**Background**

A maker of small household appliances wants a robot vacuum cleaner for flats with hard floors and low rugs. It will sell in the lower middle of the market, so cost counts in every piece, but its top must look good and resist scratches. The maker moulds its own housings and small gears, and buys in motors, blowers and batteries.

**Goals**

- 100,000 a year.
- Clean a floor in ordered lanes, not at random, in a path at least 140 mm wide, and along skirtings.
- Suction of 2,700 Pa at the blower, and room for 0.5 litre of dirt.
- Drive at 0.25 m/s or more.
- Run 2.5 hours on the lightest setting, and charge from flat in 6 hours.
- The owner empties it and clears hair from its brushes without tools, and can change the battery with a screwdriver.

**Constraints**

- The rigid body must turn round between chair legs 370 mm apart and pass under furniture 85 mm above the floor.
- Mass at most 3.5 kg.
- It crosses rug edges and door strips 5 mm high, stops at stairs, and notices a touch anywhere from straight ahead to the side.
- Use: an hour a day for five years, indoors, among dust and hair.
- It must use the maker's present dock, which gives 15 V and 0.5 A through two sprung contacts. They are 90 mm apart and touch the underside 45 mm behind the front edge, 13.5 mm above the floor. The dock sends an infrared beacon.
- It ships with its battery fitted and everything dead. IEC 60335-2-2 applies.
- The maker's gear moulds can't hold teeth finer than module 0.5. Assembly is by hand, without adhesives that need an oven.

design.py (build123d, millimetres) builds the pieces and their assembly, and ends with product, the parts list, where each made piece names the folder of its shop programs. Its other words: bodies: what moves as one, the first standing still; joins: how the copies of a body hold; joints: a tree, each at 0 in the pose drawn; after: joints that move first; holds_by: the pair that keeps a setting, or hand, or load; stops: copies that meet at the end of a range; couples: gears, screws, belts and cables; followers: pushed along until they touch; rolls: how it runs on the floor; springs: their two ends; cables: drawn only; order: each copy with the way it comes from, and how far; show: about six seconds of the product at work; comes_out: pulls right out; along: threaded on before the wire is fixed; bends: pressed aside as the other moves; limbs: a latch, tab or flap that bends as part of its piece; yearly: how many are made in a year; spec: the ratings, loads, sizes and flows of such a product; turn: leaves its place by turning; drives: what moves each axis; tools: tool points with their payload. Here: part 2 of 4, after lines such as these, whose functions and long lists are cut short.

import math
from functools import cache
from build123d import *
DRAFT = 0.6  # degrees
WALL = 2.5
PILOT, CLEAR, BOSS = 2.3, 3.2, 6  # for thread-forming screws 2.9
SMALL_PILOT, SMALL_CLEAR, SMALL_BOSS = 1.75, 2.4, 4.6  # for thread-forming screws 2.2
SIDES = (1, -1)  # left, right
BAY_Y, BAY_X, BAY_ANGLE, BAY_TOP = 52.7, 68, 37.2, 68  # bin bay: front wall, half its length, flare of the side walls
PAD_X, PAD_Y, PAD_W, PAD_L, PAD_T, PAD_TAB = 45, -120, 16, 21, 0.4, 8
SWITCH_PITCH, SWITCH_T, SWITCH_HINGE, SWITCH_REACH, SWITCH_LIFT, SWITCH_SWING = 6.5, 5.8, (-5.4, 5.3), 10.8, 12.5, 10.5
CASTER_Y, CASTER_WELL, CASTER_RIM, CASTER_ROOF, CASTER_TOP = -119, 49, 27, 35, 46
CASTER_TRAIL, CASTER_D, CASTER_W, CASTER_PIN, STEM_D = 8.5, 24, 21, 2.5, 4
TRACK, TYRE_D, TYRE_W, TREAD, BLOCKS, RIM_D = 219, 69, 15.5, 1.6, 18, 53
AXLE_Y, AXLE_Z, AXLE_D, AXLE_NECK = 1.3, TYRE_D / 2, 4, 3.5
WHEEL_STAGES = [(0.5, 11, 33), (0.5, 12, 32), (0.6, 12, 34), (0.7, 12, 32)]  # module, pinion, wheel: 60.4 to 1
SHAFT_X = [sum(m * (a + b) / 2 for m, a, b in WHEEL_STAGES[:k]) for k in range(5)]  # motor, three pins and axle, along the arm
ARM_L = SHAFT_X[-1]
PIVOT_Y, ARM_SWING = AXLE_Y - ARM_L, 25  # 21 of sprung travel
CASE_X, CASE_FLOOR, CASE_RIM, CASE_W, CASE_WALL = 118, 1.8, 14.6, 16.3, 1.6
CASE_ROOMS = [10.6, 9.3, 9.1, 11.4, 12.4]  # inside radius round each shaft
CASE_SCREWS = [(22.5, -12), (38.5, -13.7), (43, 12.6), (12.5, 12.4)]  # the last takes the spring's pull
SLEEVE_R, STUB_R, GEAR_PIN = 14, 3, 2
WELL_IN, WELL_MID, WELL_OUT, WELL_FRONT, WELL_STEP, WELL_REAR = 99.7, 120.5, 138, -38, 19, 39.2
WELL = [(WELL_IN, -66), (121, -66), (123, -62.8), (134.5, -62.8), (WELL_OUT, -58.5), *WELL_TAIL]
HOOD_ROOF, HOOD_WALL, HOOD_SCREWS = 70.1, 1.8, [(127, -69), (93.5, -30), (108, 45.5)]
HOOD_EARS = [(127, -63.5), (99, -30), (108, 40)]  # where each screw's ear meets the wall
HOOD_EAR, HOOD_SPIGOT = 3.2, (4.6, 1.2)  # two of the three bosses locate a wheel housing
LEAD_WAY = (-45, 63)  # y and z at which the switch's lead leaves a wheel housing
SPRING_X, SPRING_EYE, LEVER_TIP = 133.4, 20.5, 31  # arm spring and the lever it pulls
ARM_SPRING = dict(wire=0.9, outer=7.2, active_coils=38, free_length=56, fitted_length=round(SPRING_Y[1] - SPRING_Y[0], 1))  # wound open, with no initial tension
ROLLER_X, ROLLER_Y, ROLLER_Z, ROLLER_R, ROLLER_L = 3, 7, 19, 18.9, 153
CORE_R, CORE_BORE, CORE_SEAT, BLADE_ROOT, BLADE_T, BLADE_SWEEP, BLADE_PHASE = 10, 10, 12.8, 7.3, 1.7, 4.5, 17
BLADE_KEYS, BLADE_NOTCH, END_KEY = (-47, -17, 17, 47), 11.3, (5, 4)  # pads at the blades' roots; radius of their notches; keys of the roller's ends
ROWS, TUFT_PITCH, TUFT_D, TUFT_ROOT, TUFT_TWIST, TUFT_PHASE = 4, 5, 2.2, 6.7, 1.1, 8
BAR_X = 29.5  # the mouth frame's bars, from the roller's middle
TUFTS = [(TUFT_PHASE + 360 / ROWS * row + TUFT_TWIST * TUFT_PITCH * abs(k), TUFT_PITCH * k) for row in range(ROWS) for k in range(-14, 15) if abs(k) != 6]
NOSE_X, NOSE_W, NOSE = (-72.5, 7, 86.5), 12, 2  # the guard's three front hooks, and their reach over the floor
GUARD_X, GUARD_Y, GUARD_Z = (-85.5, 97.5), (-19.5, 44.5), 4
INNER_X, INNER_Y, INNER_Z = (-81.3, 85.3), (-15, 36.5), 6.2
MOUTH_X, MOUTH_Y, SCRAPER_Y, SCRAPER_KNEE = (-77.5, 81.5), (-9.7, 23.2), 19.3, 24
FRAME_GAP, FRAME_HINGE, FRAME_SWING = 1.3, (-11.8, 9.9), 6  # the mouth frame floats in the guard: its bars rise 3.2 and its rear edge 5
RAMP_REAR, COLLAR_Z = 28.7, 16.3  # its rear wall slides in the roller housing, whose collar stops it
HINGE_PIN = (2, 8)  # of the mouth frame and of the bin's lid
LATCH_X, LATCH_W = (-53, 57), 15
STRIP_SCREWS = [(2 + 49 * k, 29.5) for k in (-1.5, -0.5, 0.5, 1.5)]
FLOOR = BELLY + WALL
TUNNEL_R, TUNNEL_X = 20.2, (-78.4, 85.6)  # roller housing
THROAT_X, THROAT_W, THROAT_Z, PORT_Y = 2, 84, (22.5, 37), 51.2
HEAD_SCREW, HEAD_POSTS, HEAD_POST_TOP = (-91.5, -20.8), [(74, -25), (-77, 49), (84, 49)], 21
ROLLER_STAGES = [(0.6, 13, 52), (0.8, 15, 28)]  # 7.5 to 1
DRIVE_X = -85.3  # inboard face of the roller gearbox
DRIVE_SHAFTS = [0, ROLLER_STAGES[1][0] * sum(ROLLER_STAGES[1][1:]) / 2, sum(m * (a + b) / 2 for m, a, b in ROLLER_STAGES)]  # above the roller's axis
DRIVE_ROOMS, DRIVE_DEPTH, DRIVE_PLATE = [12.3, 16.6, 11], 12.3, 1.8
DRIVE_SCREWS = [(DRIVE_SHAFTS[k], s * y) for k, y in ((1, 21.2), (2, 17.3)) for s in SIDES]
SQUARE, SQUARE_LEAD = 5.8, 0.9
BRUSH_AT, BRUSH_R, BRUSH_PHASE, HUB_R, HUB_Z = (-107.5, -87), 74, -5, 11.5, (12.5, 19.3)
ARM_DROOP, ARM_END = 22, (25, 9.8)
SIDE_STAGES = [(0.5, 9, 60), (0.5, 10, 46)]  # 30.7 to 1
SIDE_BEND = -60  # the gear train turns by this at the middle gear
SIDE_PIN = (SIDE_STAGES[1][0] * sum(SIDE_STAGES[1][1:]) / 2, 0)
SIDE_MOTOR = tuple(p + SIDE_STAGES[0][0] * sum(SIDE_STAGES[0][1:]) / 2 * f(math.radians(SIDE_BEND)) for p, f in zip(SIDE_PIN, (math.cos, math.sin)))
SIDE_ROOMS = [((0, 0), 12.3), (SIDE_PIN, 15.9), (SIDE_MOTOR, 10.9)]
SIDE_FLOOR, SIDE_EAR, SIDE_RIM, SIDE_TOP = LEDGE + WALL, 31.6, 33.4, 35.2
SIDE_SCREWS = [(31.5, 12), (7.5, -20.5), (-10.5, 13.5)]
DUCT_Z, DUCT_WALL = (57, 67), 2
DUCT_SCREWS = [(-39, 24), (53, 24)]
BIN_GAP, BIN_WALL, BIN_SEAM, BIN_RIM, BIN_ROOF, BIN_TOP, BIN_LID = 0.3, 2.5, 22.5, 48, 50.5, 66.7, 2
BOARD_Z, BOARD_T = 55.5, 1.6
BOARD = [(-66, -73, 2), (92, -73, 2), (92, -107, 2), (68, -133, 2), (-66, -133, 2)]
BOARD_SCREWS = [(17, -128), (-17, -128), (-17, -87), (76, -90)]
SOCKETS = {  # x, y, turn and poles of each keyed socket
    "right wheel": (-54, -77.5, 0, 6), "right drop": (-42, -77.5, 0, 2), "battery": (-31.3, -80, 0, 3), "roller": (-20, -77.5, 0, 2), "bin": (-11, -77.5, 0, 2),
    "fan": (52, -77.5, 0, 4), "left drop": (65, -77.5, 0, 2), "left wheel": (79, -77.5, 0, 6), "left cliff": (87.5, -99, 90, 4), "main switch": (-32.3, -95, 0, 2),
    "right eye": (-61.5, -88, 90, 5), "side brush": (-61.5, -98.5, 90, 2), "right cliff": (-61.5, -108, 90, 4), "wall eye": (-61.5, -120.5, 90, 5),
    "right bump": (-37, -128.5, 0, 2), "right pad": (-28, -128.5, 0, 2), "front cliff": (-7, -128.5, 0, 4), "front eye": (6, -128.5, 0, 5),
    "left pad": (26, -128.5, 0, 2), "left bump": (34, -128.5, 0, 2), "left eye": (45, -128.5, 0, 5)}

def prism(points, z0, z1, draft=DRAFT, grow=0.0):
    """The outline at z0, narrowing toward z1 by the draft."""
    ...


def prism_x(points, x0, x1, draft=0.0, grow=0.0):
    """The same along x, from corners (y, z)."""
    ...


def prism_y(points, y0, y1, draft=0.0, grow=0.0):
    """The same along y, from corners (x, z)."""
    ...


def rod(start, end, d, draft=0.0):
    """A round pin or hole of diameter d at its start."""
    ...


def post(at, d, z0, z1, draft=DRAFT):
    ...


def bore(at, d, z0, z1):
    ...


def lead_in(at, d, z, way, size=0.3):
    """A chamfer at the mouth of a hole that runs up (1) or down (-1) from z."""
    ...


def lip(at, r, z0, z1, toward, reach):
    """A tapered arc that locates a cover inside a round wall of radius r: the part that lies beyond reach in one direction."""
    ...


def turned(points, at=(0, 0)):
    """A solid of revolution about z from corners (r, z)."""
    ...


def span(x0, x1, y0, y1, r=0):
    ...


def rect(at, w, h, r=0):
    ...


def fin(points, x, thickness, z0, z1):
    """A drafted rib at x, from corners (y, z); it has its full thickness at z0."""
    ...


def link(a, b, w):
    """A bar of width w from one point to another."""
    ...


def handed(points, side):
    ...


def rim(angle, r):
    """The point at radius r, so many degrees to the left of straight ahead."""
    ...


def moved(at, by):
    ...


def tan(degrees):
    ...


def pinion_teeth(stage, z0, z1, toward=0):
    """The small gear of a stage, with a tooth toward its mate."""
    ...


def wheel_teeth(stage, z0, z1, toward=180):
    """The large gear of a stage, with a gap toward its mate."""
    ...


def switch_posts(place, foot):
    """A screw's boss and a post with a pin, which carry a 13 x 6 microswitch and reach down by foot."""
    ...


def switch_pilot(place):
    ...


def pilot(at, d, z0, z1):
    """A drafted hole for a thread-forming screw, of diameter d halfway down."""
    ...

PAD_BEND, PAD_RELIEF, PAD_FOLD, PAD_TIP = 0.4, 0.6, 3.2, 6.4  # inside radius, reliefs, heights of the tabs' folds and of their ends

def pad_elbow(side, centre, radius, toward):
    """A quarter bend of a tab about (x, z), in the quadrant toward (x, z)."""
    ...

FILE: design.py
def pad_blank(height=PAD_TIP):
    x, knee = PAD_W / 2, PAD_BEND + PAD_T
    with BuildPart() as pad:
        with BuildSketch():
            RectangleRounded(PAD_W, PAD_L, 3)
            with GridLocations(PAD_W, 0, 2, 1):
                Rectangle(2 * knee, PAD_TAB + 2 * PAD_RELIEF, mode=Mode.SUBTRACT)
        extrude(amount=PAD_T)
        for s in SIDES:
            add([pad_elbow(s, (x - knee, knee), PAD_BEND, (1, -1)), prism(handed(span(x - PAD_T, x, -PAD_TAB / 2, PAD_TAB / 2), s), knee, height, 0)])
    return pad.part


@cache
def make_charging_pad():
    """Two tabs pass the floor and are folded over behind it; the lead is soldered to one of them."""
    radius = 0.3
    x, z = PAD_W / 2 + radius, PAD_FOLD - radius
    lip = PAD_TIP - z - math.pi / 2 * (radius + PAD_T / 2)
    with BuildPart() as pad:
        add(pad_blank(z))
        for s in SIDES:
            add([pad_elbow(s, (x, z), radius, (-1, 1)), prism(handed(span(x, x + lip, -PAD_TAB / 2, PAD_TAB / 2), s), PAD_FOLD, PAD_FOLD + PAD_T, 0)])
    return pad.part


@cache
def make_main_board():
    with BuildPart() as board:
        add(prism(BOARD, 0, BOARD_T, 0))
        add([bore(at, 2.7, 0, BOARD_T) for at in BOARD_SCREWS], mode=Mode.SUBTRACT)
        add(bore(moved(SOCKETS["battery"], (0, 2.2)), 3, 0, BOARD_T), mode=Mode.SUBTRACT)  # peg of the Micro-Fit socket
    return board.part


# ================================================================ caster
def caster_pocket(grow):
    """The room of the caster roller, about the swivel axis."""
    x, y, r, z = CASTER_W / 2 + 0.6, -CASTER_TRAIL, CASTER_D / 2 + 0.7, CASTER_D / 2
    plan = [(-x, y - r + 2), (0, y - r - 0.5, 25), (x, y - r + 2), (x, y + r - 2), (0, y + r + 0.5, 25), (-x, y + r - 2)]
    return prism(plan, 0, 40, grow=grow + 0.2) & prism_x([(y - r - 0.6, 0), (y + r + 0.6, 0), (y + r + 0.6, z + r, 11), (y - r - 0.6, z + r, 11)], -20, 20, grow=grow)


def caster_dome(inset):
    r = CASTER_WELL / 2 - 1.1 - inset
    return turned([(0, 9.5 + inset), (r - 0.4, 9.5 + inset, 15 - inset), (r, CASTER_RIM + inset), (0, CASTER_RIM + inset)])

def caster_rib(x):
    """A half-round rib that runs back over the dome."""
    flat, radius = CASTER_WELL / 2 - 16.5, 14.6
    section = [(x, math.sqrt((flat + radius * math.sin(a)) ** 2 - x ** 2), 24.5 - radius * math.cos(a)) for a in map(math.radians, (7, 20, 35, 50, 65))]
    path = Edge.make_spline([Vector(x, 1, section[0][2] - 0.1)] * (x == 0) + [Vector(p) for p in section])
    return Solid.sweep(Face(Wire.make_circle(1, Plane(origin=path @ 0, z_dir=path % 0))), Wire([path]))


def caster_pin_hole():
    return rod((-24, -CASTER_TRAIL, CASTER_D / 2), (24, -CASTER_TRAIL, CASTER_D / 2), CASTER_PIN - 0.04)


@cache
def make_caster_bowl():
    cheek = [(11, -16.3), (13, -16.3), (17.3, -11.5, 4), (17.3, 0, 3), (11, 1)]
    with BuildPart() as bowl:
        add(caster_dome(0))
        add([caster_rib(x) for x in (-9, 0, 9)])
        add([prism(handed(cheek, s), 8.3, 21, -3) for s in SIDES])
        add(caster_dome(1.8), mode=Mode.SUBTRACT)
        add(caster_pocket(1.6) & caster_dome(0.9))
        add(post((0, 0), 8, CASTER_ROOF - 1, 16, -1))
        add([prism(handed(span(12.9, 15.6, -5.3, -0.8), s), 10.3, 24, -DRAFT) for s in SIDES], mode=Mode.SUBTRACT)
        add([caster_pocket(0), caster_pin_hole(), bore((0, 0), STEM_D - 0.05, 26.3, CASTER_ROOF), post((0, 0), STEM_D + 0.3, CASTER_ROOF - 1, CASTER_ROOF - 1.5, 30)], mode=Mode.SUBTRACT)
        add(prism(span(-15, 15, -CASTER_TRAIL - 1.7, -CASTER_TRAIL + 1.7), 5, CASTER_D / 2 + 0.1), mode=Mode.SUBTRACT)
    return bowl.part


@cache
def make_caster_roller():
    r, w, waist = CASTER_D / 2, CASTER_W / 2, CASTER_PIN / 2 + 0.03
    with BuildPart() as roller:
        with BuildSketch(Plane.XZ):
            with BuildLine():
                ThreePointArc((r - 2.4, -w), (r, 0), (r - 2.4, w))
                Polyline((r - 2.4, w), (waist + w * tan(DRAFT), w), (waist, 0), (waist + w * tan(DRAFT), -w), (r - 2.4, -w))
            make_face()
        revolve(axis=Axis.Z)
        add([turned([(3.5, s), (r - 3.6, s), (r - 3.9 + 0.5, s * (w + 1)), (3.3, s * (w + 1))]) for s in SIDES], mode=Mode.SUBTRACT)  # cored from both ends
    return roller.part


STEM_KNURL = (27, CASTER_ROOF - 1.5)
STEM_PROFILE = [(0, 26.5), (STEM_D / 2, 26.5), (STEM_D / 2, CASTER_ROOF - 1), (3.5, CASTER_ROOF - 1), (3.5, CASTER_ROOF), (STEM_D / 2, CASTER_ROOF),
                (STEM_D / 2, CASTER_TOP + 2.2), (STEM_D / 2 - 0.3, CASTER_TOP + 2.5), (0, CASTER_TOP + 2.5)]
STEM_GROOVE = (3.2, CASTER_TOP + 0.15, CASTER_TOP + 0.8)  # for a DIN 6799 clip


@cache
def make_caster_stem():
    with BuildPart() as stem:
        add(turned(STEM_PROFILE))
        add(turned(span(STEM_GROOVE[0] / 2, STEM_D, *STEM_GROOVE[1:])), mode=Mode.SUBTRACT)
    return stem.part


# ================================================================ drive wheels
# The arm's pieces are drawn with the pivot at the origin, x toward the axle and z outboard.
GEAR_PLANES = [(2.6, 5.8), (6.3, 9.8), (10.4, 14), (3.4, 9.4)]  # where the large gear of each stage lies
PINION_PLANES = [(1.9, 6.1), (5.8, 10.1), (9.8, 14.3), (3, 10.4)]
PIN_Z = (0.8, 16.8)  # the gears' pins stand in blind holes
SHAFT_370, SHAFT_385, PINION_CAP = 8, 10.5, 1  # the motors' shafts, from their faces; the wall at the end of a pinion's bore
BUSH_END, AXLE_GEAR_HUB = -8.2, (CASE_FLOOR + 0.2, 9.8)


def case_lobes(z0, z1, grow, draft):
    """The stepped outline round the five shafts, drawn at z0."""
    return [post((x, 0), 2 * (r + grow), z0, z1, draft) for x, r in zip(SHAFT_X, CASE_ROOMS)]


@cache
def make_gear_case():
    shoulder = WELL_IN + 0.6 - CASE_X
    pads = [z - 0.15 for z in (GEAR_PLANES[0][0], GEAR_PLANES[1][0], PINION_PLANES[3][0])]  # the gears run on these
    with BuildPart() as case:
        add(case_lobes(0, CASE_RIM, CASE_WALL, DRAFT))
        add([post(at, SMALL_BOSS + 0.7, 0, CASE_RIM) for at in CASE_SCREWS])
        add(turned([(0, CASE_FLOOR), (SLEEVE_R + 0.8, CASE_FLOOR), (SLEEVE_R + 0.9, 0), (SLEEVE_R + 0.68, shoulder), (SLEEVE_R, shoulder), (SLEEVE_R - 0.04, shoulder - 2.9),
                    (SLEEVE_R - 0.4, shoulder - 3.7), (0, shoulder - 3.7)]))  # the motor's sleeve is the inboard pivot
        add(post((ARM_L, 0), 11.6, BUSH_END, 0, -DRAFT))  # carries the axle's bush, inside the wheel's hub
        add([*case_lobes(CASE_RIM, CASE_FLOOR, 0, DRAFT), post((0, 0), 24.7, 0, -22, -DRAFT)], mode=Mode.SUBTRACT)
        add([post((x, 0), d, CASE_FLOOR, z) for x, d, z in zip(SHAFT_X[1:4], (4.4, 4.2, 4.4), pads)])
        add([bore((x, 0), GEAR_PIN - 0.02, PIN_Z[0], 8) for x in SHAFT_X[1:4]], mode=Mode.SUBTRACT)
        add([lead_in((x, 0), GEAR_PIN, z, -1) for x, z in zip(SHAFT_X[1:4], pads)] + [lead_in((ARM_L, 0), 8, BUSH_END, 1, 0.4)], mode=Mode.SUBTRACT)
        add([bore((0, 0), 6.6, 0, 3), *[bore((0, s * 8.5), 2.2, 0, 3) for s in SIDES]], mode=Mode.SUBTRACT)  # face of a 370 motor
        add([bore((ARM_L, 0), 7.96, BUSH_END, BUSH_END + 8), post((ARM_L, 0), 5, -1, 3, -3)], mode=Mode.SUBTRACT)
        add([pilot(at, SMALL_PILOT, CASE_RIM, 5) for at in CASE_SCREWS], mode=Mode.SUBTRACT)
    return case.part


@cache
def make_gear_cover():
    shoulder = WELL_OUT - 0.5 - CASE_X
    with BuildPart() as cover:
        add(case_lobes(CASE_RIM, CASE_W, CASE_WALL - 0.15, 0) + [bore(at, SMALL_BOSS + 0.4, CASE_RIM, CASE_W) for at in CASE_SCREWS])
        add([prism([(-7, 8), (7, 8), (3.5, SPRING_EYE - 4), (3.5, SPRING_EYE + 4), (2, LEVER_TIP), (-2, LEVER_TIP), (-3.5, SPRING_EYE)], CASE_RIM, CASE_W, 0), bore((0, LEVER_TIP), 4, CASE_RIM, CASE_W)])  # spring lever
        add(post((0, LEVER_TIP), 3.9, CASE_RIM, CASE_RIM - 6.6))  # presses the drop switch
        add([post((0, 0), 8.4, CASE_W, shoulder), bore((0, 0), 2 * STUB_R, shoulder, shoulder + 2.8)])  # pivot stub
        add([post((SHAFT_X[1], 0), 4.2, CASE_RIM, PINION_PLANES[1][1] + 0.15), post((ARM_L, 0), 7.6, CASE_RIM, 10), *[post((x, 0), 4.4, CASE_W, PIN_Z[1] + 1.1) for x in SHAFT_X[1:4]]])
        add([lip((SHAFT_X[k], 0), CASE_ROOMS[k], CASE_RIM, CASE_RIM - 1.2, toward, 5) for k, toward in ((0, 180), (4, 0))])
        add([bore((x, 0), GEAR_PIN + 0.04, 9.5, PIN_Z[1] + 0.1) for x in SHAFT_X[1:4]] + [bore((ARM_L, 0), AXLE_NECK + 0.05, 5, CASE_W)], mode=Mode.SUBTRACT)
        add([lead_in((x, 0), d, z, 1, 0.5) for x, d, z in zip(SHAFT_X[1:], (GEAR_PIN, GEAR_PIN, GEAR_PIN, AXLE_NECK), (PINION_PLANES[1][1] + 0.15, CASE_RIM, CASE_RIM, 10))], mode=Mode.SUBTRACT)
        add([bore(at, SMALL_CLEAR, CASE_RIM, CASE_W) for at in CASE_SCREWS] + [bore((0.8, SPRING_EYE), 2.2, CASE_RIM, CASE_W), bore((0, 0), 3, CASE_W, shoulder + 3)], mode=Mode.SUBTRACT)
    return cover.part


def make_gear_case_right():
    return mirror(make_gear_case(), Plane.XZ)


def make_gear_cover_right():
    return mirror(make_gear_cover(), Plane.XZ)


def pin_bore(z0, z1):
    """A gear's running bore, with a lead-in at both ends."""
    return [bore((0, 0), GEAR_PIN + 0.08, z0, z1), lead_in((0, 0), GEAR_PIN + 0.08, z0, 1), lead_in((0, 0), GEAR_PIN + 0.08, z1, -1)]


def wheel_cluster(k):
    ends = (*GEAR_PLANES[k - 1], *PINION_PLANES[k])
    with BuildPart() as gear:
        add([wheel_teeth(WHEEL_STAGES[k - 1], *GEAR_PLANES[k - 1]), pinion_teeth(WHEEL_STAGES[k], *PINION_PLANES[k])])
        add(pin_bore(min(ends), max(ends)), mode=Mode.SUBTRACT)
    return gear.part


def motor_pinion(stage, mouth, end, shaft, bottom, toward=0):
    """Its teeth run from mouth to end. It is pressed on until the shaft meets the bottom of its blind bore."""
    way = math.copysign(1, end - mouth)
    with BuildPart() as pinion:
        add(pinion_teeth(stage, *sorted((mouth, end)), toward))
        add(bore((0, 0), shaft + 1.6, mouth, bottom + way * PINION_CAP))
        add([bore((0, 0), shaft - 0.04, mouth, bottom), lead_in((0, 0), shaft - 0.04, mouth, way)], mode=Mode.SUBTRACT)
    return pinion.part


def make_wheel_pinion():
    return motor_pinion(WHEEL_STAGES[0], *PINION_PLANES[0], 2, SHAFT_370)


def make_first_gear():
    return wheel_cluster(1)


def make_second_gear():
    return wheel_cluster(2)


def make_third_gear():
    return wheel_cluster(3)


def make_axle_gear():
    z0, z1 = GEAR_PLANES[3]
    with BuildPart() as gear:
        add([wheel_teeth(WHEEL_STAGES[3], z0, z1), bore((0, 0), 7.6, *AXLE_GEAR_HUB)])
        add([turned(span(3.8, 8, a, b)) for a, b in ((z0, z0 + 1.9), (z1 - 1.9, z1))], mode=Mode.SUBTRACT)
        add([bore((0, 0), AXLE_NECK - 0.12, 0, 10), lead_in((0, 0), AXLE_NECK - 0.12, AXLE_GEAR_HUB[0], 1, 0.4)], mode=Mode.SUBTRACT)
    return gear.part


TYRE_MID = TRACK / 2 - CASE_X
HUB_FACE = TYRE_MID - TYRE_W / 2
AXLE_PROFILE = [(0, HUB_FACE - 0.9), (3.2, HUB_FACE - 0.9), (3.5, HUB_FACE - 0.6), (3.5, HUB_FACE + 0.3), (AXLE_D / 2 - 0.02, HUB_FACE + 0.3), (AXLE_D / 2 - 0.02, AXLE_GEAR_HUB[0] - 0.6),
                (AXLE_NECK / 2 - 0.02, AXLE_GEAR_HUB[0]), (AXLE_NECK / 2 - 0.02, CASE_W - 0.6), (AXLE_NECK / 2 - 0.3, CASE_W - 0.3), (0, CASE_W - 0.3)]
AXLE_KNURLS = [(HUB_FACE + 1, BUSH_END - 0.6), (CASE_FLOOR + 0.5, 9.5)]


def make_axle():  # knurled under hub and gear; the gear's knurl is on a neck, so that it passes the bush
    with BuildPart() as axle:
        add(turned(AXLE_PROFILE))
    return axle.part


def wheel_rim():
    """The hub's outside, about the tyre's middle: twelve dovetails key the tyre that is moulded over it."""
    r, half = RIM_D / 2, TYRE_W / 2 - 0.3
    with BuildPart() as drum:
        add(turned([(0, -half), (r - 0.1, -half), (r, -1.5), (r, 1.5), (r - 0.1, half), (0, half)]))
        with PolarLocations(0, 12):
            add(prism([(r - 1, -2.5), (r + 2, -3.5), (r + 2, 3.5), (r - 1, 2.5)], -1.5, 1.5, 0))
    return drum.part


@cache
def make_wheel_hub():
    z0, z1, r = HUB_FACE + 0.3, HUB_FACE + TYRE_W - 0.3, RIM_D / 2
    with BuildPart() as hub:
        add(Pos(0, 0, TYRE_MID) * wheel_rim())
        add(post((0, 0), RIM_D - 2 * WALL, z1, z0 + WALL, 1), mode=Mode.SUBTRACT)
        add([post((0, 0), 8.4, z0, BUSH_END - 0.2), post((0, 0), 16.6, z0, z1 - 2, 1) - post((0, 0), 13, z0, z1, -1)])  # the collar keeps hair from the bush
        add([Rot(0, 0, a) * prism(span(7.4, r - 1, -0.8, 0.8), z0 + 1, z1 - 3, 1) for a in range(0, 360, 60)])
        add([bore((0, 0), AXLE_D - 0.1, z0, 0), lead_in((0, 0), AXLE_D - 0.1, z0, 1, 0.4)], mode=Mode.SUBTRACT)
    return hub.part


@cache
def make_tyre():
    r, half, pitch = TYRE_D / 2, TYRE_W / 2, 360 / BLOCKS
    with BuildPart() as tyre:
        add(turned([(RIM_D / 2 - 0.1, -half), (r - TREAD - 0.1, -half), (r - TREAD, 0), (r - TREAD - 0.1, half), (RIM_D / 2 - 0.1, half)]))
        add(wheel_rim(), mode=Mode.SUBTRACT)
        for s in SIDES:  # two rows of blocks, half a pitch apart
            block = turned([(r - 3, 0), (r, 0), (r - 0.1, s * half), (r - 3, s * half)]) & prism([(r - 4, -3.9), (r + 1, -2.9), (r + 1, 2.9), (r - 4, 3.9)], 0, s * half)
            with PolarLocations(0, BLOCKS, pitch / 2 * (s > 0) + 90):
                add(block)
    return tyre.part


DROP_SWITCH_AT = (SPRING_X - 10.6, PIVOT_Y + LEVER_TIP * math.sin(math.radians(ARM_SWING)) + 8.65, 65.5)
DROP_SWITCHES = {1: Location(DROP_SWITCH_AT, (180, 0, 0)), -1: Location((-DROP_SWITCH_AT[0], DROP_SWITCH_AT[1], DROP_SWITCH_AT[2] - SWITCH_T), (0, 0, 180))}


@cache
def make_wheel_housing():
    def room(grow, plan_grow):
        return prism(WELL, AXLE_Z, 80, grow=plan_grow) & prism_x([(-67, 0), (WELL_REAR + 0.3, 0), (WELL_REAR + 0.3, HOOD_ROOF, 33), (-67, HOOD_ROOF, 9)], 90, 150, grow=grow)

    with BuildPart() as hood:
        add(room(HOOD_WALL, HOOD_WALL + 0.2))
        for at, to in zip(HOOD_SCREWS, HOOD_EARS):
            add([post(at, BOSS + 1, AXLE_Z, AXLE_Z + HOOD_EAR), prism(link(at, to, BOSS + 0.8), AXLE_Z, AXLE_Z + HOOD_EAR)])
        add(room(0, 0.2), mode=Mode.SUBTRACT)
        add(prism(span(122, 128, AXLE_Y - 1, AXLE_Y + 1), HOOD_ROOF + 1, AXLE_Z + CASE_ROOMS[4] + CASE_WALL - 0.04))  # the arm bears on this under load
        add(switch_posts(DROP_SWITCHES[1], HOOD_ROOF + 0.5 - DROP_SWITCH_AT[2]))
        add([rod((x0, PIVOT_Y, AXLE_Z), (x1, PIVOT_Y, AXLE_Z), 2 * r + 0.3) for x0, x1, r in ((96, 101, SLEEVE_R), (137, 141, STUB_R))], mode=Mode.SUBTRACT)
        add([*hood_slots(), switch_pilot(DROP_SWITCHES[1]), *[bore(at, CLEAR, AXLE_Z, AXLE_Z + HOOD_EAR) for at in HOOD_SCREWS]], mode=Mode.SUBTRACT)
        add([post(at, HOOD_SPIGOT[0] + 0.1, AXLE_Z, AXLE_Z + HOOD_SPIGOT[1] + 0.1, 10) for at in HOOD_SCREWS[::2]], mode=Mode.SUBTRACT)
    return hood.part


def hood_slots():
    """The spring is hooked on through one once the housing is screwed down, and the deck then covers it; the switch's lead leaves by the other."""
    r = ARM_SPRING["outer"] / 2 + 0.3
    return [prism(span(SPRING_X - r, SPRING_X + r, PIVOT_Y - 3, WELL_STEP + 4), AXLE_Z + SPRING_EYE - r - 0.5, 80, -DRAFT), prism(rect((WELL_IN - 0.8, LEAD_WAY[0]), 4, 6), LEAD_WAY[1], 80, -DRAFT)]


def make_wheel_housing_right():
    return mirror(make_wheel_housing(), Plane.YZ)


def coil(outer, wire, fitted_length, **_):
    with BuildPart() as spring:
        with BuildSketch():
            Circle(outer / 2)
            Circle(outer / 2 - wire, mode=Mode.SUBTRACT)
        extrude(amount=fitted_length)
    return spring.part


def make_arm_spring():
    return coil(**ARM_SPRING)


# ================================================================ cleaning head
def arch(r, x0, x1, z0=0):
    """A tunnel over the roller, with drafted legs."""
    lean = (ROLLER_Z + r - z0) * tan(1)
    return prism_x([(ROLLER_Y - r - lean, z0), (ROLLER_Y + r + lean, z0), (ROLLER_Y + r, ROLLER_Z + r, r - 0.1), (ROLLER_Y - r, ROLLER_Z + r, r - 0.1)], x0, x1)


def throat():
    return prism_y(rect((THROAT_X, sum(THROAT_Z) / 2), THROAT_W, THROAT_Z[1] - THROAT_Z[0], 2), PORT_Y, ROLLER_Y + 5, DRAFT)


def drive_pilots():
    return [rod((DRIVE_X, ROLLER_Y + y, ROLLER_Z + z), (TUNNEL_X[0] + 3, ROLLER_Y + y, ROLLER_Z + z), SMALL_PILOT + 0.05, DRAFT) for z, y in DRIVE_SCREWS[:2]]


BIN_SWITCH = Location((-20, BAY_Y + BIN_GAP + 0.25 - 6, 42.6))
CAP_X, CAP_W, ROLLER_SHIFT = (81.6, 90.5), 11, 4.2


@cache
def make_roller_housing():
    x0, x1 = TUNNEL_X
    top = THROAT_Z[1] + 2
    with BuildPart() as housing:
        add(arch(TUNNEL_R + 2.1, x0 - 3, x1 + 3, FLOOR) & prism(span(x0 - 2.1, x1 + 2.1, -30, 50), FLOOR, 50))
        add(prism(span(x1, GUARD_X[1] - 0.1, ROLLER_Y - CAP_W / 2 - 2.1, ROLLER_Y + CAP_W / 2 + 2.1), FLOOR, ROLLER_Z + CAP_W / 2 + 2))
        add(prism(span(DRIVE_X + 0.2, GUARD_X[1] - 0.1, GUARD_Y[0] - 3.5, PORT_Y - 2), FLOOR, FLOOR + 2, 0))  # the guard's walls close on this flange
        add(rod((DRIVE_X, ROLLER_Y, ROLLER_Z), (x0 - 2.1, ROLLER_Y, ROLLER_Z), 23.3), mode=Mode.SUBTRACT)  # saddle under the bearing's boss
        add([prism(rect((x, GUARD_Y[0] + 0.5), NOSE_W + 4.2, 9), FLOOR, FLOOR + 4.3) for x in NOSE_X])  # hoods over the guard's hooks
        add([prism(span(x0 - 2.1, x1 + 2.1, 20, RAMP_REAR + 2.5), FLOOR, THROAT_Z[0] + 2), prism(span(DRIVE_X + 0.2, x1 + 3.4, RAMP_REAR - 1.3, INNER_Y[1] + 2), FLOOR, COLLAR_Z + 2)])
        add(prism(span(x0 - 2.1, x0 + 0.4, ROLLER_Y - 25, ROLLER_Y + 25), FLOOR, 40.5))  # end wall that carries the gearbox
        add([rod((x0 - 1, ROLLER_Y + y, ROLLER_Z + z), (DRIVE_X, ROLLER_Y + y, ROLLER_Z + z), 5.4, DRAFT) for z, y in DRIVE_SCREWS[:2]])
        add([prism(rect((THROAT_X, 31), THROAT_W + 4.4, 38), FLOOR, top), prism(span(THROAT_X - THROAT_W / 2 - 6, THROAT_X + THROAT_W / 2 + 6, PORT_Y - 2.2, PORT_Y), FLOOR, top + 3)])
        add([post(at, 10.4, FLOOR, HEAD_POST_TOP + 2) for at in HEAD_POSTS])
        add([post(HEAD_SCREW, BOSS + 0.4, FLOOR + 2, FLOOR + 12), prism(link(HEAD_SCREW, (-76, HEAD_SCREW[1]), 4), FLOOR + 2, FLOOR + 4.4, 0)])
        add([post(at, BOSS, DUCT_Z[0], 30, -DRAFT) for at in DUCT_SCREWS] + switch_posts(BIN_SWITCH, 4))
        add([arch(TUNNEL_R, x0 - 1, x1 + 1) & prism(span(x0, x1, -30, 50), FLOOR - 1, 50), throat()], mode=Mode.SUBTRACT)
        add([prism(span(x0, x1, 20, RAMP_REAR + 0.6), FLOOR - 1, THROAT_Z[0] - 0.2), prism(span(DRIVE_X + 2, x1 + 1.6, RAMP_REAR + 0.3, INNER_Y[1]), FLOOR, COLLAR_Z)], mode=Mode.SUBTRACT)  # room for the mouth frame
        add([prism(rect((THROAT_X, (y0 + y1) / 2), THROAT_W, y1 - y0), FLOOR, THROAT_Z[0] - 1.8) for y0, y1 in ((RAMP_REAR + 2.6, INNER_Y[1] - 0.3), (INNER_Y[1] + 2, PORT_Y - 2.3))], mode=Mode.SUBTRACT)
        add(prism(span(x1 - 2, CAP_X[1] + ROLLER_SHIFT + 0.7, ROLLER_Y - CAP_W / 2 - 0.25, ROLLER_Y + CAP_W / 2 + 0.25), FLOOR, ROLLER_Z + CAP_W / 2), mode=Mode.SUBTRACT)
        add(arch(5.8, x0 - 3, x0 + 2), mode=Mode.SUBTRACT)  # way of the drive stub
        add([prism(rect((x, GUARD_Y[1] - 1.8), LATCH_W + 2, 7), FLOOR, FLOOR + 3, 0) for x in LATCH_X], mode=Mode.SUBTRACT)
        add([prism(rect((x, GUARD_Y[0] + 0.9), NOSE_W + 1, 6.8), FLOOR, FLOOR + 2.6, 0) for x in NOSE_X], mode=Mode.SUBTRACT)
        add([post(at, BOSS + 0.5, FLOOR, HEAD_POST_TOP) for at in HEAD_POSTS] + [bore(at, CLEAR, FLOOR, 30) for at in HEAD_POSTS], mode=Mode.SUBTRACT)
        add([pilot(HEAD_SCREW, PILOT, FLOOR + 2, FLOOR + 12), *drive_pilots(), switch_pilot(BIN_SWITCH), *[pilot(at, PILOT, DUCT_Z[0], DUCT_Z[0] - 17) for at in DUCT_SCREWS]], mode=Mode.SUBTRACT)
    return housing.part


# The roller gearbox is drawn with the roller's axis at the origin, x up and z outboard from the motor plate's face.
DRIVE_GEARS = dict(roller=(2.3, 6.5), small=(2.05, 6.9), large=(6.9, 10.2), pinion=(5.5, 10))
DRIVE_HUB_END = DRIVE_GEARS["large"][1] - 1.4  # the cluster gear is sunk to here, round the boss that holds its pin
DRIVE_BOSS_END = DRIVE_HUB_END + 0.3
BEARING_SEAT, BEARING_MOULDED = 18.97, 18.6  # reamed for a 6800 bearing
MOTOR_SEAT, BEARING_Z, DRIVE_PIN_Z = -1.7, DRIVE_PLATE - 5, (-2.6, 11.4)


def drive_lobes(z0, z1, grow, draft):
    return [post((x, 0), 2 * (r + grow), z0, z1, draft) for x, r in zip(DRIVE_SHAFTS, DRIVE_ROOMS)]


def drive_ears(z0, z1):
    return [shape for x, y in DRIVE_SCREWS for shape in (bore((x, y), 5.6, z0, z1), prism(link((x, y), (x, y / 2), 5.6), z0, z1, 0))]


def bearing_seat(d):
    return turned([(0, BEARING_Z - BEARING_SEAT / 2 * tan(31)), (d / 2, BEARING_Z - (BEARING_SEAT - d) / 2 * tan(31)), (d / 2, DRIVE_PLATE), (0, DRIVE_PLATE)])


@cache
def drive_plate_blank():
    motor = DRIVE_SHAFTS[2]
    with BuildPart() as plate:
        add(drive_lobes(0, DRIVE_PLATE, 1.6, 0) + drive_ears(0, DRIVE_PLATE))
        add([post((0, 0), 23, 0, BEARING_Z - 1.4), bore((motor, 0), 23, 0, MOTOR_SEAT), post((DRIVE_SHAFTS[1], 0), 5, 0, DRIVE_PIN_Z[0] - 1)])
        add([post(at, SMALL_BOSS, 0, -5) for at in DRIVE_SCREWS[2:]])
        add([lip((DRIVE_SHAFTS[k], 0), DRIVE_ROOMS[k], DRIVE_PLATE, DRIVE_PLATE + 1.2, toward, reach) for k, toward, reach in ((1, 90, 14), (1, -90, 14), (2, 0, 6))])
        add([lead_in((0, 0), BEARING_MOULDED, DRIVE_PLATE, -1, 0.6), lead_in((DRIVE_SHAFTS[1], 0), GEAR_PIN, DRIVE_PLATE, -1), lead_in((motor, 0), 10.1, MOTOR_SEAT, 1)], mode=Mode.SUBTRACT)
        add([bearing_seat(BEARING_MOULDED), bore((0, 0), 16.5, -10, 0), bore((DRIVE_SHAFTS[1], 0), GEAR_PIN - 0.02, DRIVE_PIN_Z[0], 5)], mode=Mode.SUBTRACT)
        add([bore((motor, 0), 10.1, -5, 5), *[bore((motor, s * 8), 2.8, -5, 5) for s in SIDES]], mode=Mode.SUBTRACT)  # face of a 385 motor
        add([bore(at, d, -6, 5) for at, d in zip(DRIVE_SCREWS, (SMALL_CLEAR, SMALL_CLEAR, SMALL_PILOT, SMALL_PILOT))], mode=Mode.SUBTRACT)
    return plate.part


def make_drive_plate():
    with BuildPart() as plate:
        add(drive_plate_blank())
        add(bearing_seat(BEARING_SEAT), mode=Mode.SUBTRACT)
    return plate.part


@cache
def make_drive_case():
    with BuildPart() as case:
        add(drive_lobes(DRIVE_PLATE, DRIVE_DEPTH, 1.6, DRAFT) + drive_ears(DRIVE_PLATE, 2 * DRIVE_PLATE))
        add(drive_lobes(DRIVE_PLATE, DRIVE_DEPTH - 1.7, 0, DRAFT), mode=Mode.SUBTRACT)
        add(post((-1.8, 0), 3.6, DRIVE_DEPTH - 1, DRIVE_GEARS["roller"][1] + 0.25))  # takes the push when the roller is fitted
        add(post((DRIVE_SHAFTS[1], 0), 5, DRIVE_DEPTH - 1, DRIVE_BOSS_END))  # holds the idler pin
        add(lead_in((DRIVE_SHAFTS[1], 0), GEAR_PIN, DRIVE_BOSS_END, 1), mode=Mode.SUBTRACT)
        add([bore((DRIVE_SHAFTS[1], 0), GEAR_PIN + 0.04, 0, DRIVE_PIN_Z[1] + 0.1), *[bore(at, SMALL_CLEAR, 0, 5) for at in DRIVE_SCREWS]], mode=Mode.SUBTRACT)
    return case.part


def make_roller_pinion():
    return motor_pinion(ROLLER_STAGES[0], *DRIVE_GEARS["pinion"], 2.3, MOTOR_SEAT + SHAFT_385, 180)


def make_roller_cluster():
    with BuildPart() as gear:
        add([wheel_teeth(ROLLER_STAGES[0], *DRIVE_GEARS["large"], 0), pinion_teeth(ROLLER_STAGES[1], *DRIVE_GEARS["small"], 180)])
        add([bore((0, 0), 25, DRIVE_HUB_END, 12), *pin_bore(DRIVE_GEARS["small"][0], DRIVE_HUB_END)], mode=Mode.SUBTRACT)
    return gear.part


def make_roller_gear():
    socket = rect((0, 0), SQUARE + 0.24, SQUARE + 0.24, 0.6)
    with BuildPart() as gear:
        add([wheel_teeth(ROLLER_STAGES[1], *DRIVE_GEARS["roller"], 0), bore((0, 0), 12, DRIVE_PLATE, 3), turned([(0, -5), (4.72, -5), (5.02, -4.7), (5.02, DRIVE_PLATE), (0, DRIVE_PLATE)])])
        add([Rot(0, 0, -BLADE_PHASE) * prism(socket, -5, -0.5), post((0, 0), 5.4, -1, 4.5, 2)], mode=Mode.SUBTRACT)
        add(Rot(0, 0, -BLADE_PHASE) * prism(socket, -5, -4, 45, SQUARE_LEAD) & post((0, 0), 8.6, -5, -4, 5), mode=Mode.SUBTRACT)  # lead-in for the roller's stub
    return gear.part


# The roller's pieces are drawn about z, with a blade along x.
def chevron(t, reach=ROLLER_L / 2):
    """A blade's plan in (y, z)."""
    end = -BLADE_SWEEP + 2 * BLADE_SWEEP * reach / (ROLLER_L / 2)
    return [(end - t / 2, -reach), (end + t / 2, -reach), (t / 2 - BLADE_SWEEP, 0), (end + t / 2, reach), (end - t / 2, reach), (-t / 2 - BLADE_SWEEP, 0)]


def blade_keys():
    """Pads beside a blade's root, which are let into the core."""
    return [prism_x(rect((BLADE_SWEEP * (4 * abs(z) / ROLLER_L - 1) - 1.3, z), 1.8, 2.7), BLADE_ROOT, CORE_R + 1) & bore((0, 0), 2 * CORE_R + 0.6, -ROLLER_L, ROLLER_L) for z in BLADE_KEYS]


def blade_rings():
    """Two rings, sunk in the core under the guard's bars, tie the four blades together."""
    return [turned(span(CORE_R - 1.4, CORE_R, z - 1.1, z + 1.1)) for z in (-BAR_X, BAR_X)]


def end_keys(play):
    """The two U-shaped keys of an end of the roller, below its flange at z = 0."""
    w, length = END_KEY
    shape = [(-w / 2, 1.5), (0.1 - w / 2, -length, w / 2 - 0.3), (w / 2 - 0.1, -length, w / 2 - 0.3), (w / 2, 1.5)]
    return [prism_x(shape, s * (CORE_SEAT / 2 - 1), s * (CORE_R + 1), -DRAFT * bool(play), play) for s in SIDES]


@cache
def roller_blank():
    half = ROLLER_L / 2
    with BuildPart() as core:
        Cylinder(CORE_R, ROLLER_L)
        add([post((0, 0), CORE_BORE, s, s * half, -DRAFT) for s in SIDES] + [bore((0, 0), CORE_SEAT, s * (half - 5), s * half) for s in SIDES], mode=Mode.SUBTRACT)
        with PolarLocations(0, ROWS):
            add([prism_x(chevron(BLADE_T, half + 1), BLADE_ROOT, CORE_R + 1), *blade_keys()], mode=Mode.SUBTRACT)
        add(blade_rings() + [place * key for place in (Pos(0, 0, half), Location((0, 0, -half), (180, 0, 0))) for key in end_keys(0.05)], mode=Mode.SUBTRACT)
    return core.part


def tuft_place(angle, z):
    return Rot(0, 0, angle) * Location((TUFT_ROOT, 0, z), (0, 90, 0))


@cache
def make_roller_core():
    hole = turned([(0, -TUFT_D / 2 * tan(31)), (TUFT_D / 2, 0), (TUFT_D / 2, 6), (0, 6)])
    with BuildPart() as core:
        add(roller_blank())
        add([tuft_place(*t) * hole for t in TUFTS], mode=Mode.SUBTRACT)
    return core.part


@cache
def make_roller_blade():  # all four, moulded over the core in one shot and bonded to it
    with BuildPart() as blades:
        with PolarLocations(0, ROWS):
            add([prism_x(chevron(BLADE_T), BLADE_ROOT, CORE_R), prism_x(chevron(BLADE_T), CORE_R, ROLLER_R + 1, DRAFT), *blade_keys()])
        add(blade_rings())
        add(bore((0, 0), 2 * ROLLER_R - 0.6, -ROLLER_L, ROLLER_L), mode=Mode.INTERSECT)
        add([turned([(BLADE_NOTCH, z - 1.7), (20, z - 2), (20, z + 2), (BLADE_NOTCH, z + 1.7)]) for z in (-BAR_X, BAR_X)], mode=Mode.SUBTRACT)  # notches that pass the mouth's bars
    return blades.part


def make_tuft():  # drawn as the floor bends it; free, it is 1 longer
    with BuildPart() as tuft:
        add(bore((0, 0), TUFT_D + 0.06, 0.2, ROLLER_R - TUFT_ROOT - 0.05))
    return tuft.part

def roller_plug():
    """Flange, spigot and keys of both ends of the roller, which are solvent-bonded into the core; the flange stands on z = 0."""
    keys = [key & post((0, 0), 2 * CORE_R + 0.6, 1.5, -5, 1) for key in end_keys(0)]
    groove = [(-0.9, 2), (-0.8, -2.4, 0.7), (0.8, -2.4, 0.7), (0.9, 2)]
    with BuildPart() as plug:
        add([bore((0, 0), 2 * CORE_R, 0, 1.5), post((0, 0), CORE_SEAT - 0.04, 0, -5), *keys])
        add([prism_x(groove, s * (CORE_R - 1), s * (CORE_R + 1)) - post((0, 0), 2 * CORE_R - 1, -3, 3, 1) for s in SIDES], mode=Mode.SUBTRACT)
    return plug.part


def make_roller_drive_end():
    with BuildPart() as end:
        stub = rect((0, 0), SQUARE + 0.04, SQUARE + 0.04, 1.1)
        add([roller_plug(), post((0, 0), 9.6, 1.5, 6.6), prism(stub, 6.6, 10.8 - SQUARE_LEAD, 0), prism(stub, 10.8 - SQUARE_LEAD, 10.8, 45)])
        add([post((0, 0), 9, -5, -0.4), post((0, 0), 5.6, -1, 4.8, 1), post((0, 0), 2.8, 4, 9, 1)], mode=Mode.SUBTRACT)
    return end.part


def make_roller_idle_end():
    with BuildPart() as end:
        add([roller_plug(), post((0, 0), 6.2, 0, -7)])
        add([turned([(3.1, -5), (4.8, -5), (4.75, -0.4), (3.15, -0.4)]), bore((0, 0), 2.96, -5.5, 2), lead_in((0, 0), 2.96, 1.5, -1)], mode=Mode.SUBTRACT)
    return end.part


def make_roller_cap():
    length = CAP_X[1] - CAP_X[0]
    with BuildPart() as cap:
        add(prism(rect((0, 0), CAP_W, CAP_W, 3), 0, length))
        add([bore((0, 0), 5.96, 0, 4), lead_in((0, 0), 5.96, 0, 1), post((0, 0), 5.2, 3, length - 2, 2)], mode=Mode.SUBTRACT)
    return cap.part


SCRAPER_T, CLAMP_Z, CLAMP_REAR = 1.2, 2.6, 34
CLAMP_TOP = INNER_Z - SCRAPER_T + 0.15  # it squeezes the scraper by 12%


def guard_level(z, front, grow=0.0):
    """All that lies above a face at height z that ramps up to the guard's front edge."""
    return prism_x([(GUARD_Y[0] - 1, front + grow), (-1, z + grow), (60, z + grow), (60, 30), (GUARD_Y[0] - 1, 30)], -100, 110)


FRAME_X = (INNER_X[0] + FRAME_GAP, INNER_X[1] - FRAME_GAP)
FRAME_PINS = [Location((x + s * 5.1, *FRAME_HINGE), (0, -s * 90, 0)) for x, s in zip(FRAME_X, (-1, 1))]  # z points along each, inboard


def guard_pin_holes():
    """Seats of the mouth frame's pins, and the way to them through the guard's wall."""
    d = HINGE_PIN[0] - 0.08
    return [place * turned([(0, -30), (d / 2 + 0.3, -30), (d / 2 + 0.3, 0), (d / 2, 0.3), (d / 2, 5), (0, 5)]) for place in FRAME_PINS]


def frame_pin_holes():
    d = HINGE_PIN[0] + 0.2
    return [place * turned([(0, -25), (d / 2 + 0.3, -25), (d / 2 + 0.3, 5.1), (d / 2, 5.4), (d / 2, HINGE_PIN[1] + 0.2), (0, HINGE_PIN[1] + 0.2)]) for place in FRAME_PINS]


@cache
def make_guard():
    top, (y0, y1) = FLOOR - 0.05, (GUARD_Y[0] + 0.3, GUARD_Y[1] - 0.3)
    plan = span(GUARD_X[0] + 0.3, GUARD_X[1] - 0.3, y0, y1, 2)
    with BuildPart() as guard:
        add(prism(plan, top, 2) & guard_level(GUARD_Z, 8.6))
        add(prism(plan, top, 2, grow=-1.6) & guard_level(GUARD_Z, 8.6, 1.8), mode=Mode.SUBTRACT)
        add((prism(span(*INNER_X, *INNER_Y), 2, 12, grow=1.6) & guard_level(GUARD_Z, 8.6, 1)) - guard_level(INNER_Z, 8.7, 1.8))  # the mouth frame hangs on this rim
        add(prism(span(GUARD_X[0] + 1, GUARD_X[1] - 1, INNER_Y[1] - 0.1, INNER_Y[1] + 1.5), 5, top))  # shuts the suction off from the latches
        add(prism(span(*INNER_X, *INNER_Y, 0.5), 2, FLOOR), mode=Mode.SUBTRACT)
        add([prism(rect((x + s * 2.6, FRAME_HINGE[0]), 4.6, 4.4), top, 5, -DRAFT) & guard_level(INNER_Z, 8.7) for x, s in zip(FRAME_X, (-1, 1))])  # lugs of its hinge
        # ribs that hold the roller's cap up and endways; a saddle under the bearing's boss
        add([prism(span(87.6, 89.6, ROLLER_Y - 4, ROLLER_Y + 4), 5, ROLLER_Z - CAP_W / 2), prism(span(CAP_X[1] - 0.05, CAP_X[1] + 2, ROLLER_Y - 4, ROLLER_Y + 4), 5, ROLLER_Z)])
        add([rod((DRIVE_X - 1, ROLLER_Y, ROLLER_Z), (FRAME_X[0], ROLLER_Y, ROLLER_Z), 23.4), *guard_pin_holes()], mode=Mode.SUBTRACT)
        for x in LATCH_X:  # two folded spring latches behind
            add(prism(rect((x, y1 - 1), LATCH_W + 3, 5), 0, 20), mode=Mode.SUBTRACT)
            fold = [(y1 - 5.2, 5), (y1 - 3.5, 5), (y1 - 3.3, 19.4), (y1 - 1.5, 19.4), (y1 - 1.3, 7.4), (y1, 7.4), (y1 - 0.2, 20.8, 1.2), (y1 - 4.7, 20.8, 1.2)]
            add([fin(fold, x, LATCH_W - 1, 5, 22), prism(rect((x, y1 + 1), LATCH_W - 2.4, 3.6), 7.4, 9)])
            barb = [(y1 - 1.2, FLOOR + 0.05), (y1 + 1.05, FLOOR + 0.05), (y1 + 1.05, FLOOR + 0.7), (y1 - 0.2, FLOOR + 2.9), (y1 - 1.2, FLOOR + 2.9)]
            add([prism_x(barb, x + s * (LATCH_W / 2 - 1), x + s * (LATCH_W / 2 + 0.7)) for s in SIDES])
        tip = GUARD_Y[0] - NOSE
        nose = [(y0 - 0.2, top - 1.5), (y0 + 1.5, top - 1.5), (y0 + 1.5, FLOOR + 0.8), (y0 + 0.6, FLOOR + 2), (y0, FLOOR + 2), (tip, FLOOR + 1.1), (tip, FLOOR + 0.1), (y0 - 0.2, FLOOR + 0.1)]
        add([prism_x(nose, x - NOSE_W / 2, x + NOSE_W / 2) for x in NOSE_X])
    return guard.part


@cache
def make_mouth_frame():
    """It trails on its front hinge and lies on the guard by its weight; a rug or a sill lifts it until it is level with the guard."""
    (x0, x1), top = FRAME_X, INNER_Z + 1.8
    front, rear = MOUTH_Y[0] - 2.5, INNER_Y[1] - FRAME_GAP
    hinge_axis = Axis((0, *FRAME_HINGE), (1, 0, 0))
    with BuildPart() as frame:
        add((prism(span(*INNER_X, *INNER_Y), 2, 12, 0, -FRAME_GAP) & guard_level(INNER_Z, 8.7)) - guard_level(INNER_Z, 8.7, 1.8))
        skid = [(front, 8), (-1, 3, 6), (SCRAPER_Y, 1), (32, 1, 2), (33, 7), (-1, 7), (front, 8.6)]
        add([fin(skid, x + s * 0.7, 2.8, 9, 0) - prism(span(*MOUTH_X, MOUTH_Y[0] - 3, 40), 0, 12) for x, s in zip(MOUTH_X, (-1, 1))])
        slope = [(SCRAPER_KNEE, INNER_Z), (26.3, 10.5)]
        add([prism(span(*MOUTH_X, MOUTH_Y[0], SCRAPER_KNEE), 0, 12), prism_x([*slope, (SCRAPER_KNEE - 1, 10.5), (SCRAPER_KNEE - 1, INNER_Z)], MOUTH_X[0] + 0.3, MOUTH_X[1] - 0.3)], mode=Mode.SUBTRACT)
        # walls that reach into the roller's tunnel: a skirt in front, and a ramp that leads the dirt up to the throat
        skirt = [(-13.05, 8.5), (-11.6, 8.5), (-11.7, FLOOR + 0.8), (-13, FLOOR + 0.8)]
        ramp = [*slope[::-1], (RAMP_REAR, INNER_Z), (RAMP_REAR - 0.15, COLLAR_Z + 1.2), (27.2, COLLAR_Z + 1.2), (27.1, 14)]
        add([fin(wall, (TUNNEL_X[0] + x1) / 2, x1 - TUNNEL_X[0] - 0.6, INNER_Z, 20) for wall in (skirt, ramp)])
        bar = [(front, 7.9), (-1, 3, 6), (SCRAPER_Y + 0.3, 0.8), (SCRAPER_KNEE - 0.15, INNER_Z), (25.5, INNER_Z), (25.5, top), (22, top), (15.5, 4.2), (0, 5.8), (MOUTH_Y[0], 8.8), (front, 8.8)]
        add([fin(bar, ROLLER_X + s * BAR_X, 2.3, 9, 0) for s in SIDES])  # bars that keep cords out
        add([prism(rect((x - s * 1.9, FRAME_HINGE[0] + 0.1), 3.7, 3.8), 8.4, FLOOR - 0.4) for x, s in zip(FRAME_X, (-1, 1))])  # knuckles
        add([prism(rect((x + s * 0.4, rear - 2.6), 5, 5), top, top + 1.6, 0) for x, s in zip(FRAME_X, (-1, 1))])  # lugs that end its drop
        collar = prism(span(x0, x1, 0, 50), COLLAR_Z, 30, 0).rotate(hinge_axis, -FRAME_SWING)  # as the lifted frame meets it
        add([post(at, SMALL_BOSS + 0.4, INNER_Z + 1, COLLAR_Z) - collar for at in STRIP_SCREWS])
        add([bore(at, SMALL_BOSS, CLAMP_TOP, INNER_Z + 1) for at in STRIP_SCREWS])  # the clamp strip is screwed down on these
        add([pilot(at, SMALL_PILOT, CLAMP_TOP, 11) for at in STRIP_SCREWS] + frame_pin_holes(), mode=Mode.SUBTRACT)
    return frame.part


@cache
def make_scraper():  # drawn as the floor bends it; free, its lip hangs 2 lower
    y, z = SCRAPER_Y, INNER_Z - SCRAPER_T
    with BuildPart() as scraper:
        add(prism_x([(y, 0.1), (y + 1.2, 0.1), (SCRAPER_KNEE + 0.3, z), (CLAMP_REAR, z), (CLAMP_REAR, INNER_Z), (SCRAPER_KNEE, INNER_Z)], MOUTH_X[0] + 0.4, MOUTH_X[1] - 0.4))
        add([prism(rect((x, MOUTH_Y[1] - 0.9), 6, 1), 0, 10, 0) for x, _ in STRIP_SCREWS], mode=Mode.SUBTRACT)  # slots that let the lip bend
        add([bore(at, SMALL_BOSS + 0.3, 0, 10) for at in STRIP_SCREWS], mode=Mode.SUBTRACT)
    return scraper.part


@cache
def make_clamp_strip():
    with BuildPart() as strip:
        add(prism(span(MOUTH_X[0] + 0.4, MOUTH_X[1] - 0.4, MOUTH_Y[1], CLAMP_REAR, 0.8), CLAMP_Z, CLAMP_TOP, 0))
        add(prism_x([(MOUTH_Y[1], CLAMP_Z + 0.8), (SCRAPER_KNEE + 0.6, CLAMP_TOP), (MOUTH_Y[1], CLAMP_TOP)], *MOUTH_X), mode=Mode.SUBTRACT)  # backs the lip
        with Locations(*[Location((*at, CLAMP_Z), (180, 0, 0)) for at in STRIP_SCREWS]):
            CounterBoreHole(SMALL_CLEAR / 2, 2.9, 1.3, CLAMP_TOP)
    return strip.part


# ================================================================ side brush, drawn about its own axis
SIDE_GEARS = dict(brush=(26.4, 30), small=(26, 30.4), large=(30.4, 33), pinion=(28.6, 33.3))
SIDE_BUSH_Z, SIDE_SEAT, BRUSH_SQUARE = 20.2, 5, 4.2
CLICK_W, CLICK_Z, CLICK, FINGER_T = 1.4, (16.3, 18.2), 0.5, 0.8  # barbs on the solid square click into two fingers of the hub
THRUST_AT, THRUST_D, THRUST_PLAY = (-3.2, 0), 3, 0.2  # a post of the lid backs the brush gear while the brush is clicked on
SIDE_MOTOR_SCREWS = [moved(SIDE_MOTOR, rim(SIDE_BEND, s * 8.5)) for s in SIDES]


def side_lobes(z0, z1, grow, draft):
    return [post(at, 2 * (r + grow), z0, z1, draft) for at, r in SIDE_ROOMS]


def side_ears(z0, z1):
    near = lambda at: min((centre for centre, _ in SIDE_ROOMS), key=lambda c: math.dist(c, at))
    return [shape for at in SIDE_SCREWS for shape in (bore(at, 5.6, z0, z1), prism(link(at, near(at), 5.6), z0, z1, 0))]


@cache
def make_side_case():
    with BuildPart() as case:
        add(side_lobes(SIDE_RIM, SIDE_FLOOR, 1.4, 1) + side_ears(SIDE_EAR, SIDE_RIM))
        add(side_lobes(SIDE_RIM, SIDE_FLOOR + 1.6, 0, 1), mode=Mode.SUBTRACT)
        add([bore((0, 0), 12.1, SIDE_BUSH_Z, SIDE_BUSH_Z + SIDE_SEAT), post(SIDE_PIN, 4.6, SIDE_FLOOR + 1, SIDE_GEARS["small"][0] - 0.15)])
        add([bore((0, 0), 7.96, 15, 30), post((0, 0), 8.6, SIDE_BUSH_Z + SIDE_SEAT, SIDE_BUSH_Z + SIDE_SEAT - 1.5, 15), bore(SIDE_PIN, GEAR_PIN - 0.03, SIDE_FLOOR + 0.9, 30), *[bore(at, SMALL_CLEAR, 30, 40) for at in SIDE_SCREWS]], mode=Mode.SUBTRACT)
        add(lead_in(SIDE_PIN, GEAR_PIN, SIDE_GEARS["small"][0] - 0.15, -1), mode=Mode.SUBTRACT)
    return case.part


@cache
def make_side_lid():
    with BuildPart() as lid:
        add([*side_lobes(SIDE_RIM, SIDE_TOP, 1.4, 0), *side_ears(SIDE_RIM, SIDE_TOP), post(SIDE_PIN, 4.4, SIDE_TOP, SIDE_TOP + 1)])
        add([lip(*SIDE_ROOMS[k], SIDE_RIM, SIDE_RIM - 1.2, toward, 6) for k, toward in ((0, 180), (2, SIDE_BEND))])
        add(post(THRUST_AT, THRUST_D, SIDE_RIM, SIDE_GEARS["brush"][1] + THRUST_PLAY))
        add([bore(SIDE_MOTOR, 6.6, 30, 40), *[bore(at, 2.2, 30, 40) for at in SIDE_MOTOR_SCREWS]], mode=Mode.SUBTRACT)  # face of a 370 motor
        add([bore(SIDE_PIN, GEAR_PIN + 0.04, 30, SIDE_TOP), lead_in(SIDE_PIN, GEAR_PIN, SIDE_RIM, 1, 0.4), *[bore(at, SMALL_CLEAR, 30, 40) for at in SIDE_SCREWS]], mode=Mode.SUBTRACT)
    return lid.part


def make_side_pinion():
    return motor_pinion(SIDE_STAGES[0], *SIDE_GEARS["pinion"][::-1], 2, SIDE_TOP - SHAFT_370, SIDE_BEND + 180)


def make_side_cluster():
    with BuildPart() as gear:
        add([wheel_teeth(SIDE_STAGES[0], *SIDE_GEARS["large"], SIDE_BEND), pinion_teeth(SIDE_STAGES[1], *SIDE_GEARS["small"], 180)])
        add([turned(span(2.5, 12, SIDE_GEARS["large"][1] - 1.1, 40)), *pin_bore(SIDE_GEARS["small"][0], SIDE_GEARS["large"][1])], mode=Mode.SUBTRACT)
    return gear.part


def make_brush_gear():
    with BuildPart() as gear:
        add([wheel_teeth(SIDE_STAGES[1], *SIDE_GEARS["brush"], 0), bore((0, 0), 5.92, HUB_Z[1], 27), bore((0, 0), 9, SIDE_BUSH_Z + SIDE_SEAT + 1.05, 27)])
        square, tip = rect((0, 0), BRUSH_SQUARE + 0.05, BRUSH_SQUARE + 0.05, 0.6), HUB_Z[0] + 2.3
        add([prism(square, HUB_Z[1], tip + 0.5), prism(square, tip + 0.5, tip, 40, -0.06)])
        face, (z0, z1) = BRUSH_SQUARE / 2, CLICK_Z
        add([prism_x(handed([(face - 0.5, z0), (face, z0), (face + CLICK, z1 - 0.65), (face + CLICK, z1 - 0.45), (face, z1), (face - 0.5, z1)], s), -CLICK_W / 2, CLICK_W / 2) for s in SIDES])
        add([turned(span(3, 9, SIDE_GEARS["brush"][1] - 1.5, 40)), post((0, 0), 2.6, SIDE_GEARS["brush"][1], 22, 1)], mode=Mode.SUBTRACT)
    return gear.part


BRISTLE_D, BRISTLE_GRIP = 2, 6


def bristle_place(k):
    """At the end of an arm of the hub, x along the arm."""
    return Rot(0, 0, BRUSH_PHASE + 120 * k) * Location((ARM_END[0], 0, ARM_END[1]), (0, ARM_DROOP, 0))


def hub_window():
    return prism_y(span(-CLICK_W / 2 - 0.25, CLICK_W / 2 + 0.25, CLICK_Z[0] - 0.1, CLICK_Z[1] - 0.05), -3.6, 30, -DRAFT)


@cache
def hub_blank():
    z0, z1 = HUB_Z
    dome = lambda inset: turned([(0, z0 + inset), (2.5, z0 + inset), (HUB_R - inset, z0 + 2.6 + inset, 3 - inset), (HUB_R - inset, z1), (0, z1)])
    with BuildPart() as hub:
        add(dome(0))
        with BuildSketch(Plane.YZ) as section:
            RectangleRounded(5.3, 3.2, 0.8)
        arm = Solid.extrude(section.sketch.face(), (-17.5, 0, 0))
        add([bristle_place(k) * arm for k in range(3)])
        add(dome(1.6), mode=Mode.SUBTRACT)
        add(prism(rect((0, 0), 8.8, 11.4, 1.5), z0, z1) & dome(0.8))
        face, foot = BRUSH_SQUARE / 2 + 0.1, z0 + 1.7  # two rigid flats take the torque, and the fingers only the pull
        add([prism(rect((0, 0), 2 * face, 2 * face), z1, foot), *[prism(rect((0, s * 3), 6.4, 2.6), z1, foot) for s in SIDES]], mode=Mode.SUBTRACT)
        add([prism(rect((0, s * (face + FINGER_T / 2)), 3.8, FINGER_T), foot - 0.1, z1) for s in SIDES])
        add([hub_window(), *[bore(rim(BRUSH_PHASE + 90 + 120 * k, HUB_R + 0.9), 1.6, z0, z1) for k in range(3)]], mode=Mode.SUBTRACT)
    return hub.part


@cache
def make_brush_hub():
    hole = Rot(0, -90, 0) * turned([(0, -1), (BRISTLE_D / 2, -1), (BRISTLE_D / 2, BRISTLE_GRIP), (0, BRISTLE_GRIP + BRISTLE_D / 2 * tan(31))])
    with BuildPart() as hub:
        add(hub_blank())
        add([bristle_place(k) * hole for k in range(3)], mode=Mode.SUBTRACT)
    return hub.part


@cache
def make_bristles():
    """A bundle of nylon filaments, bent along the floor."""
    rows = [(ARM_END[0], ARM_END[1], ARM_DROOP, 5, 2.4), (37, 5.6, 16, 5.6, 2.2), (49, 2.9, 10, 6.2, 1.9), (61, 1.4, 5, 6.8, 1.6), (BRUSH_R, 0.8, 0, 7.5, 1.4)]
    with BuildPart() as bundle:
        for r, z, slope, w, t in rows:
            with BuildSketch(Plane(Location((r, 0, z), (0, 90 + slope, 0)))):
                RectangleRounded(t, w, t / 3)
        loft()
        add(Location((ARM_END[0], 0, ARM_END[1]), (0, ARM_DROOP, 0)) * rod((0.5, 0, 0), (-BRISTLE_GRIP, 0, 0), BRISTLE_D + 0.08))
    return bundle.part
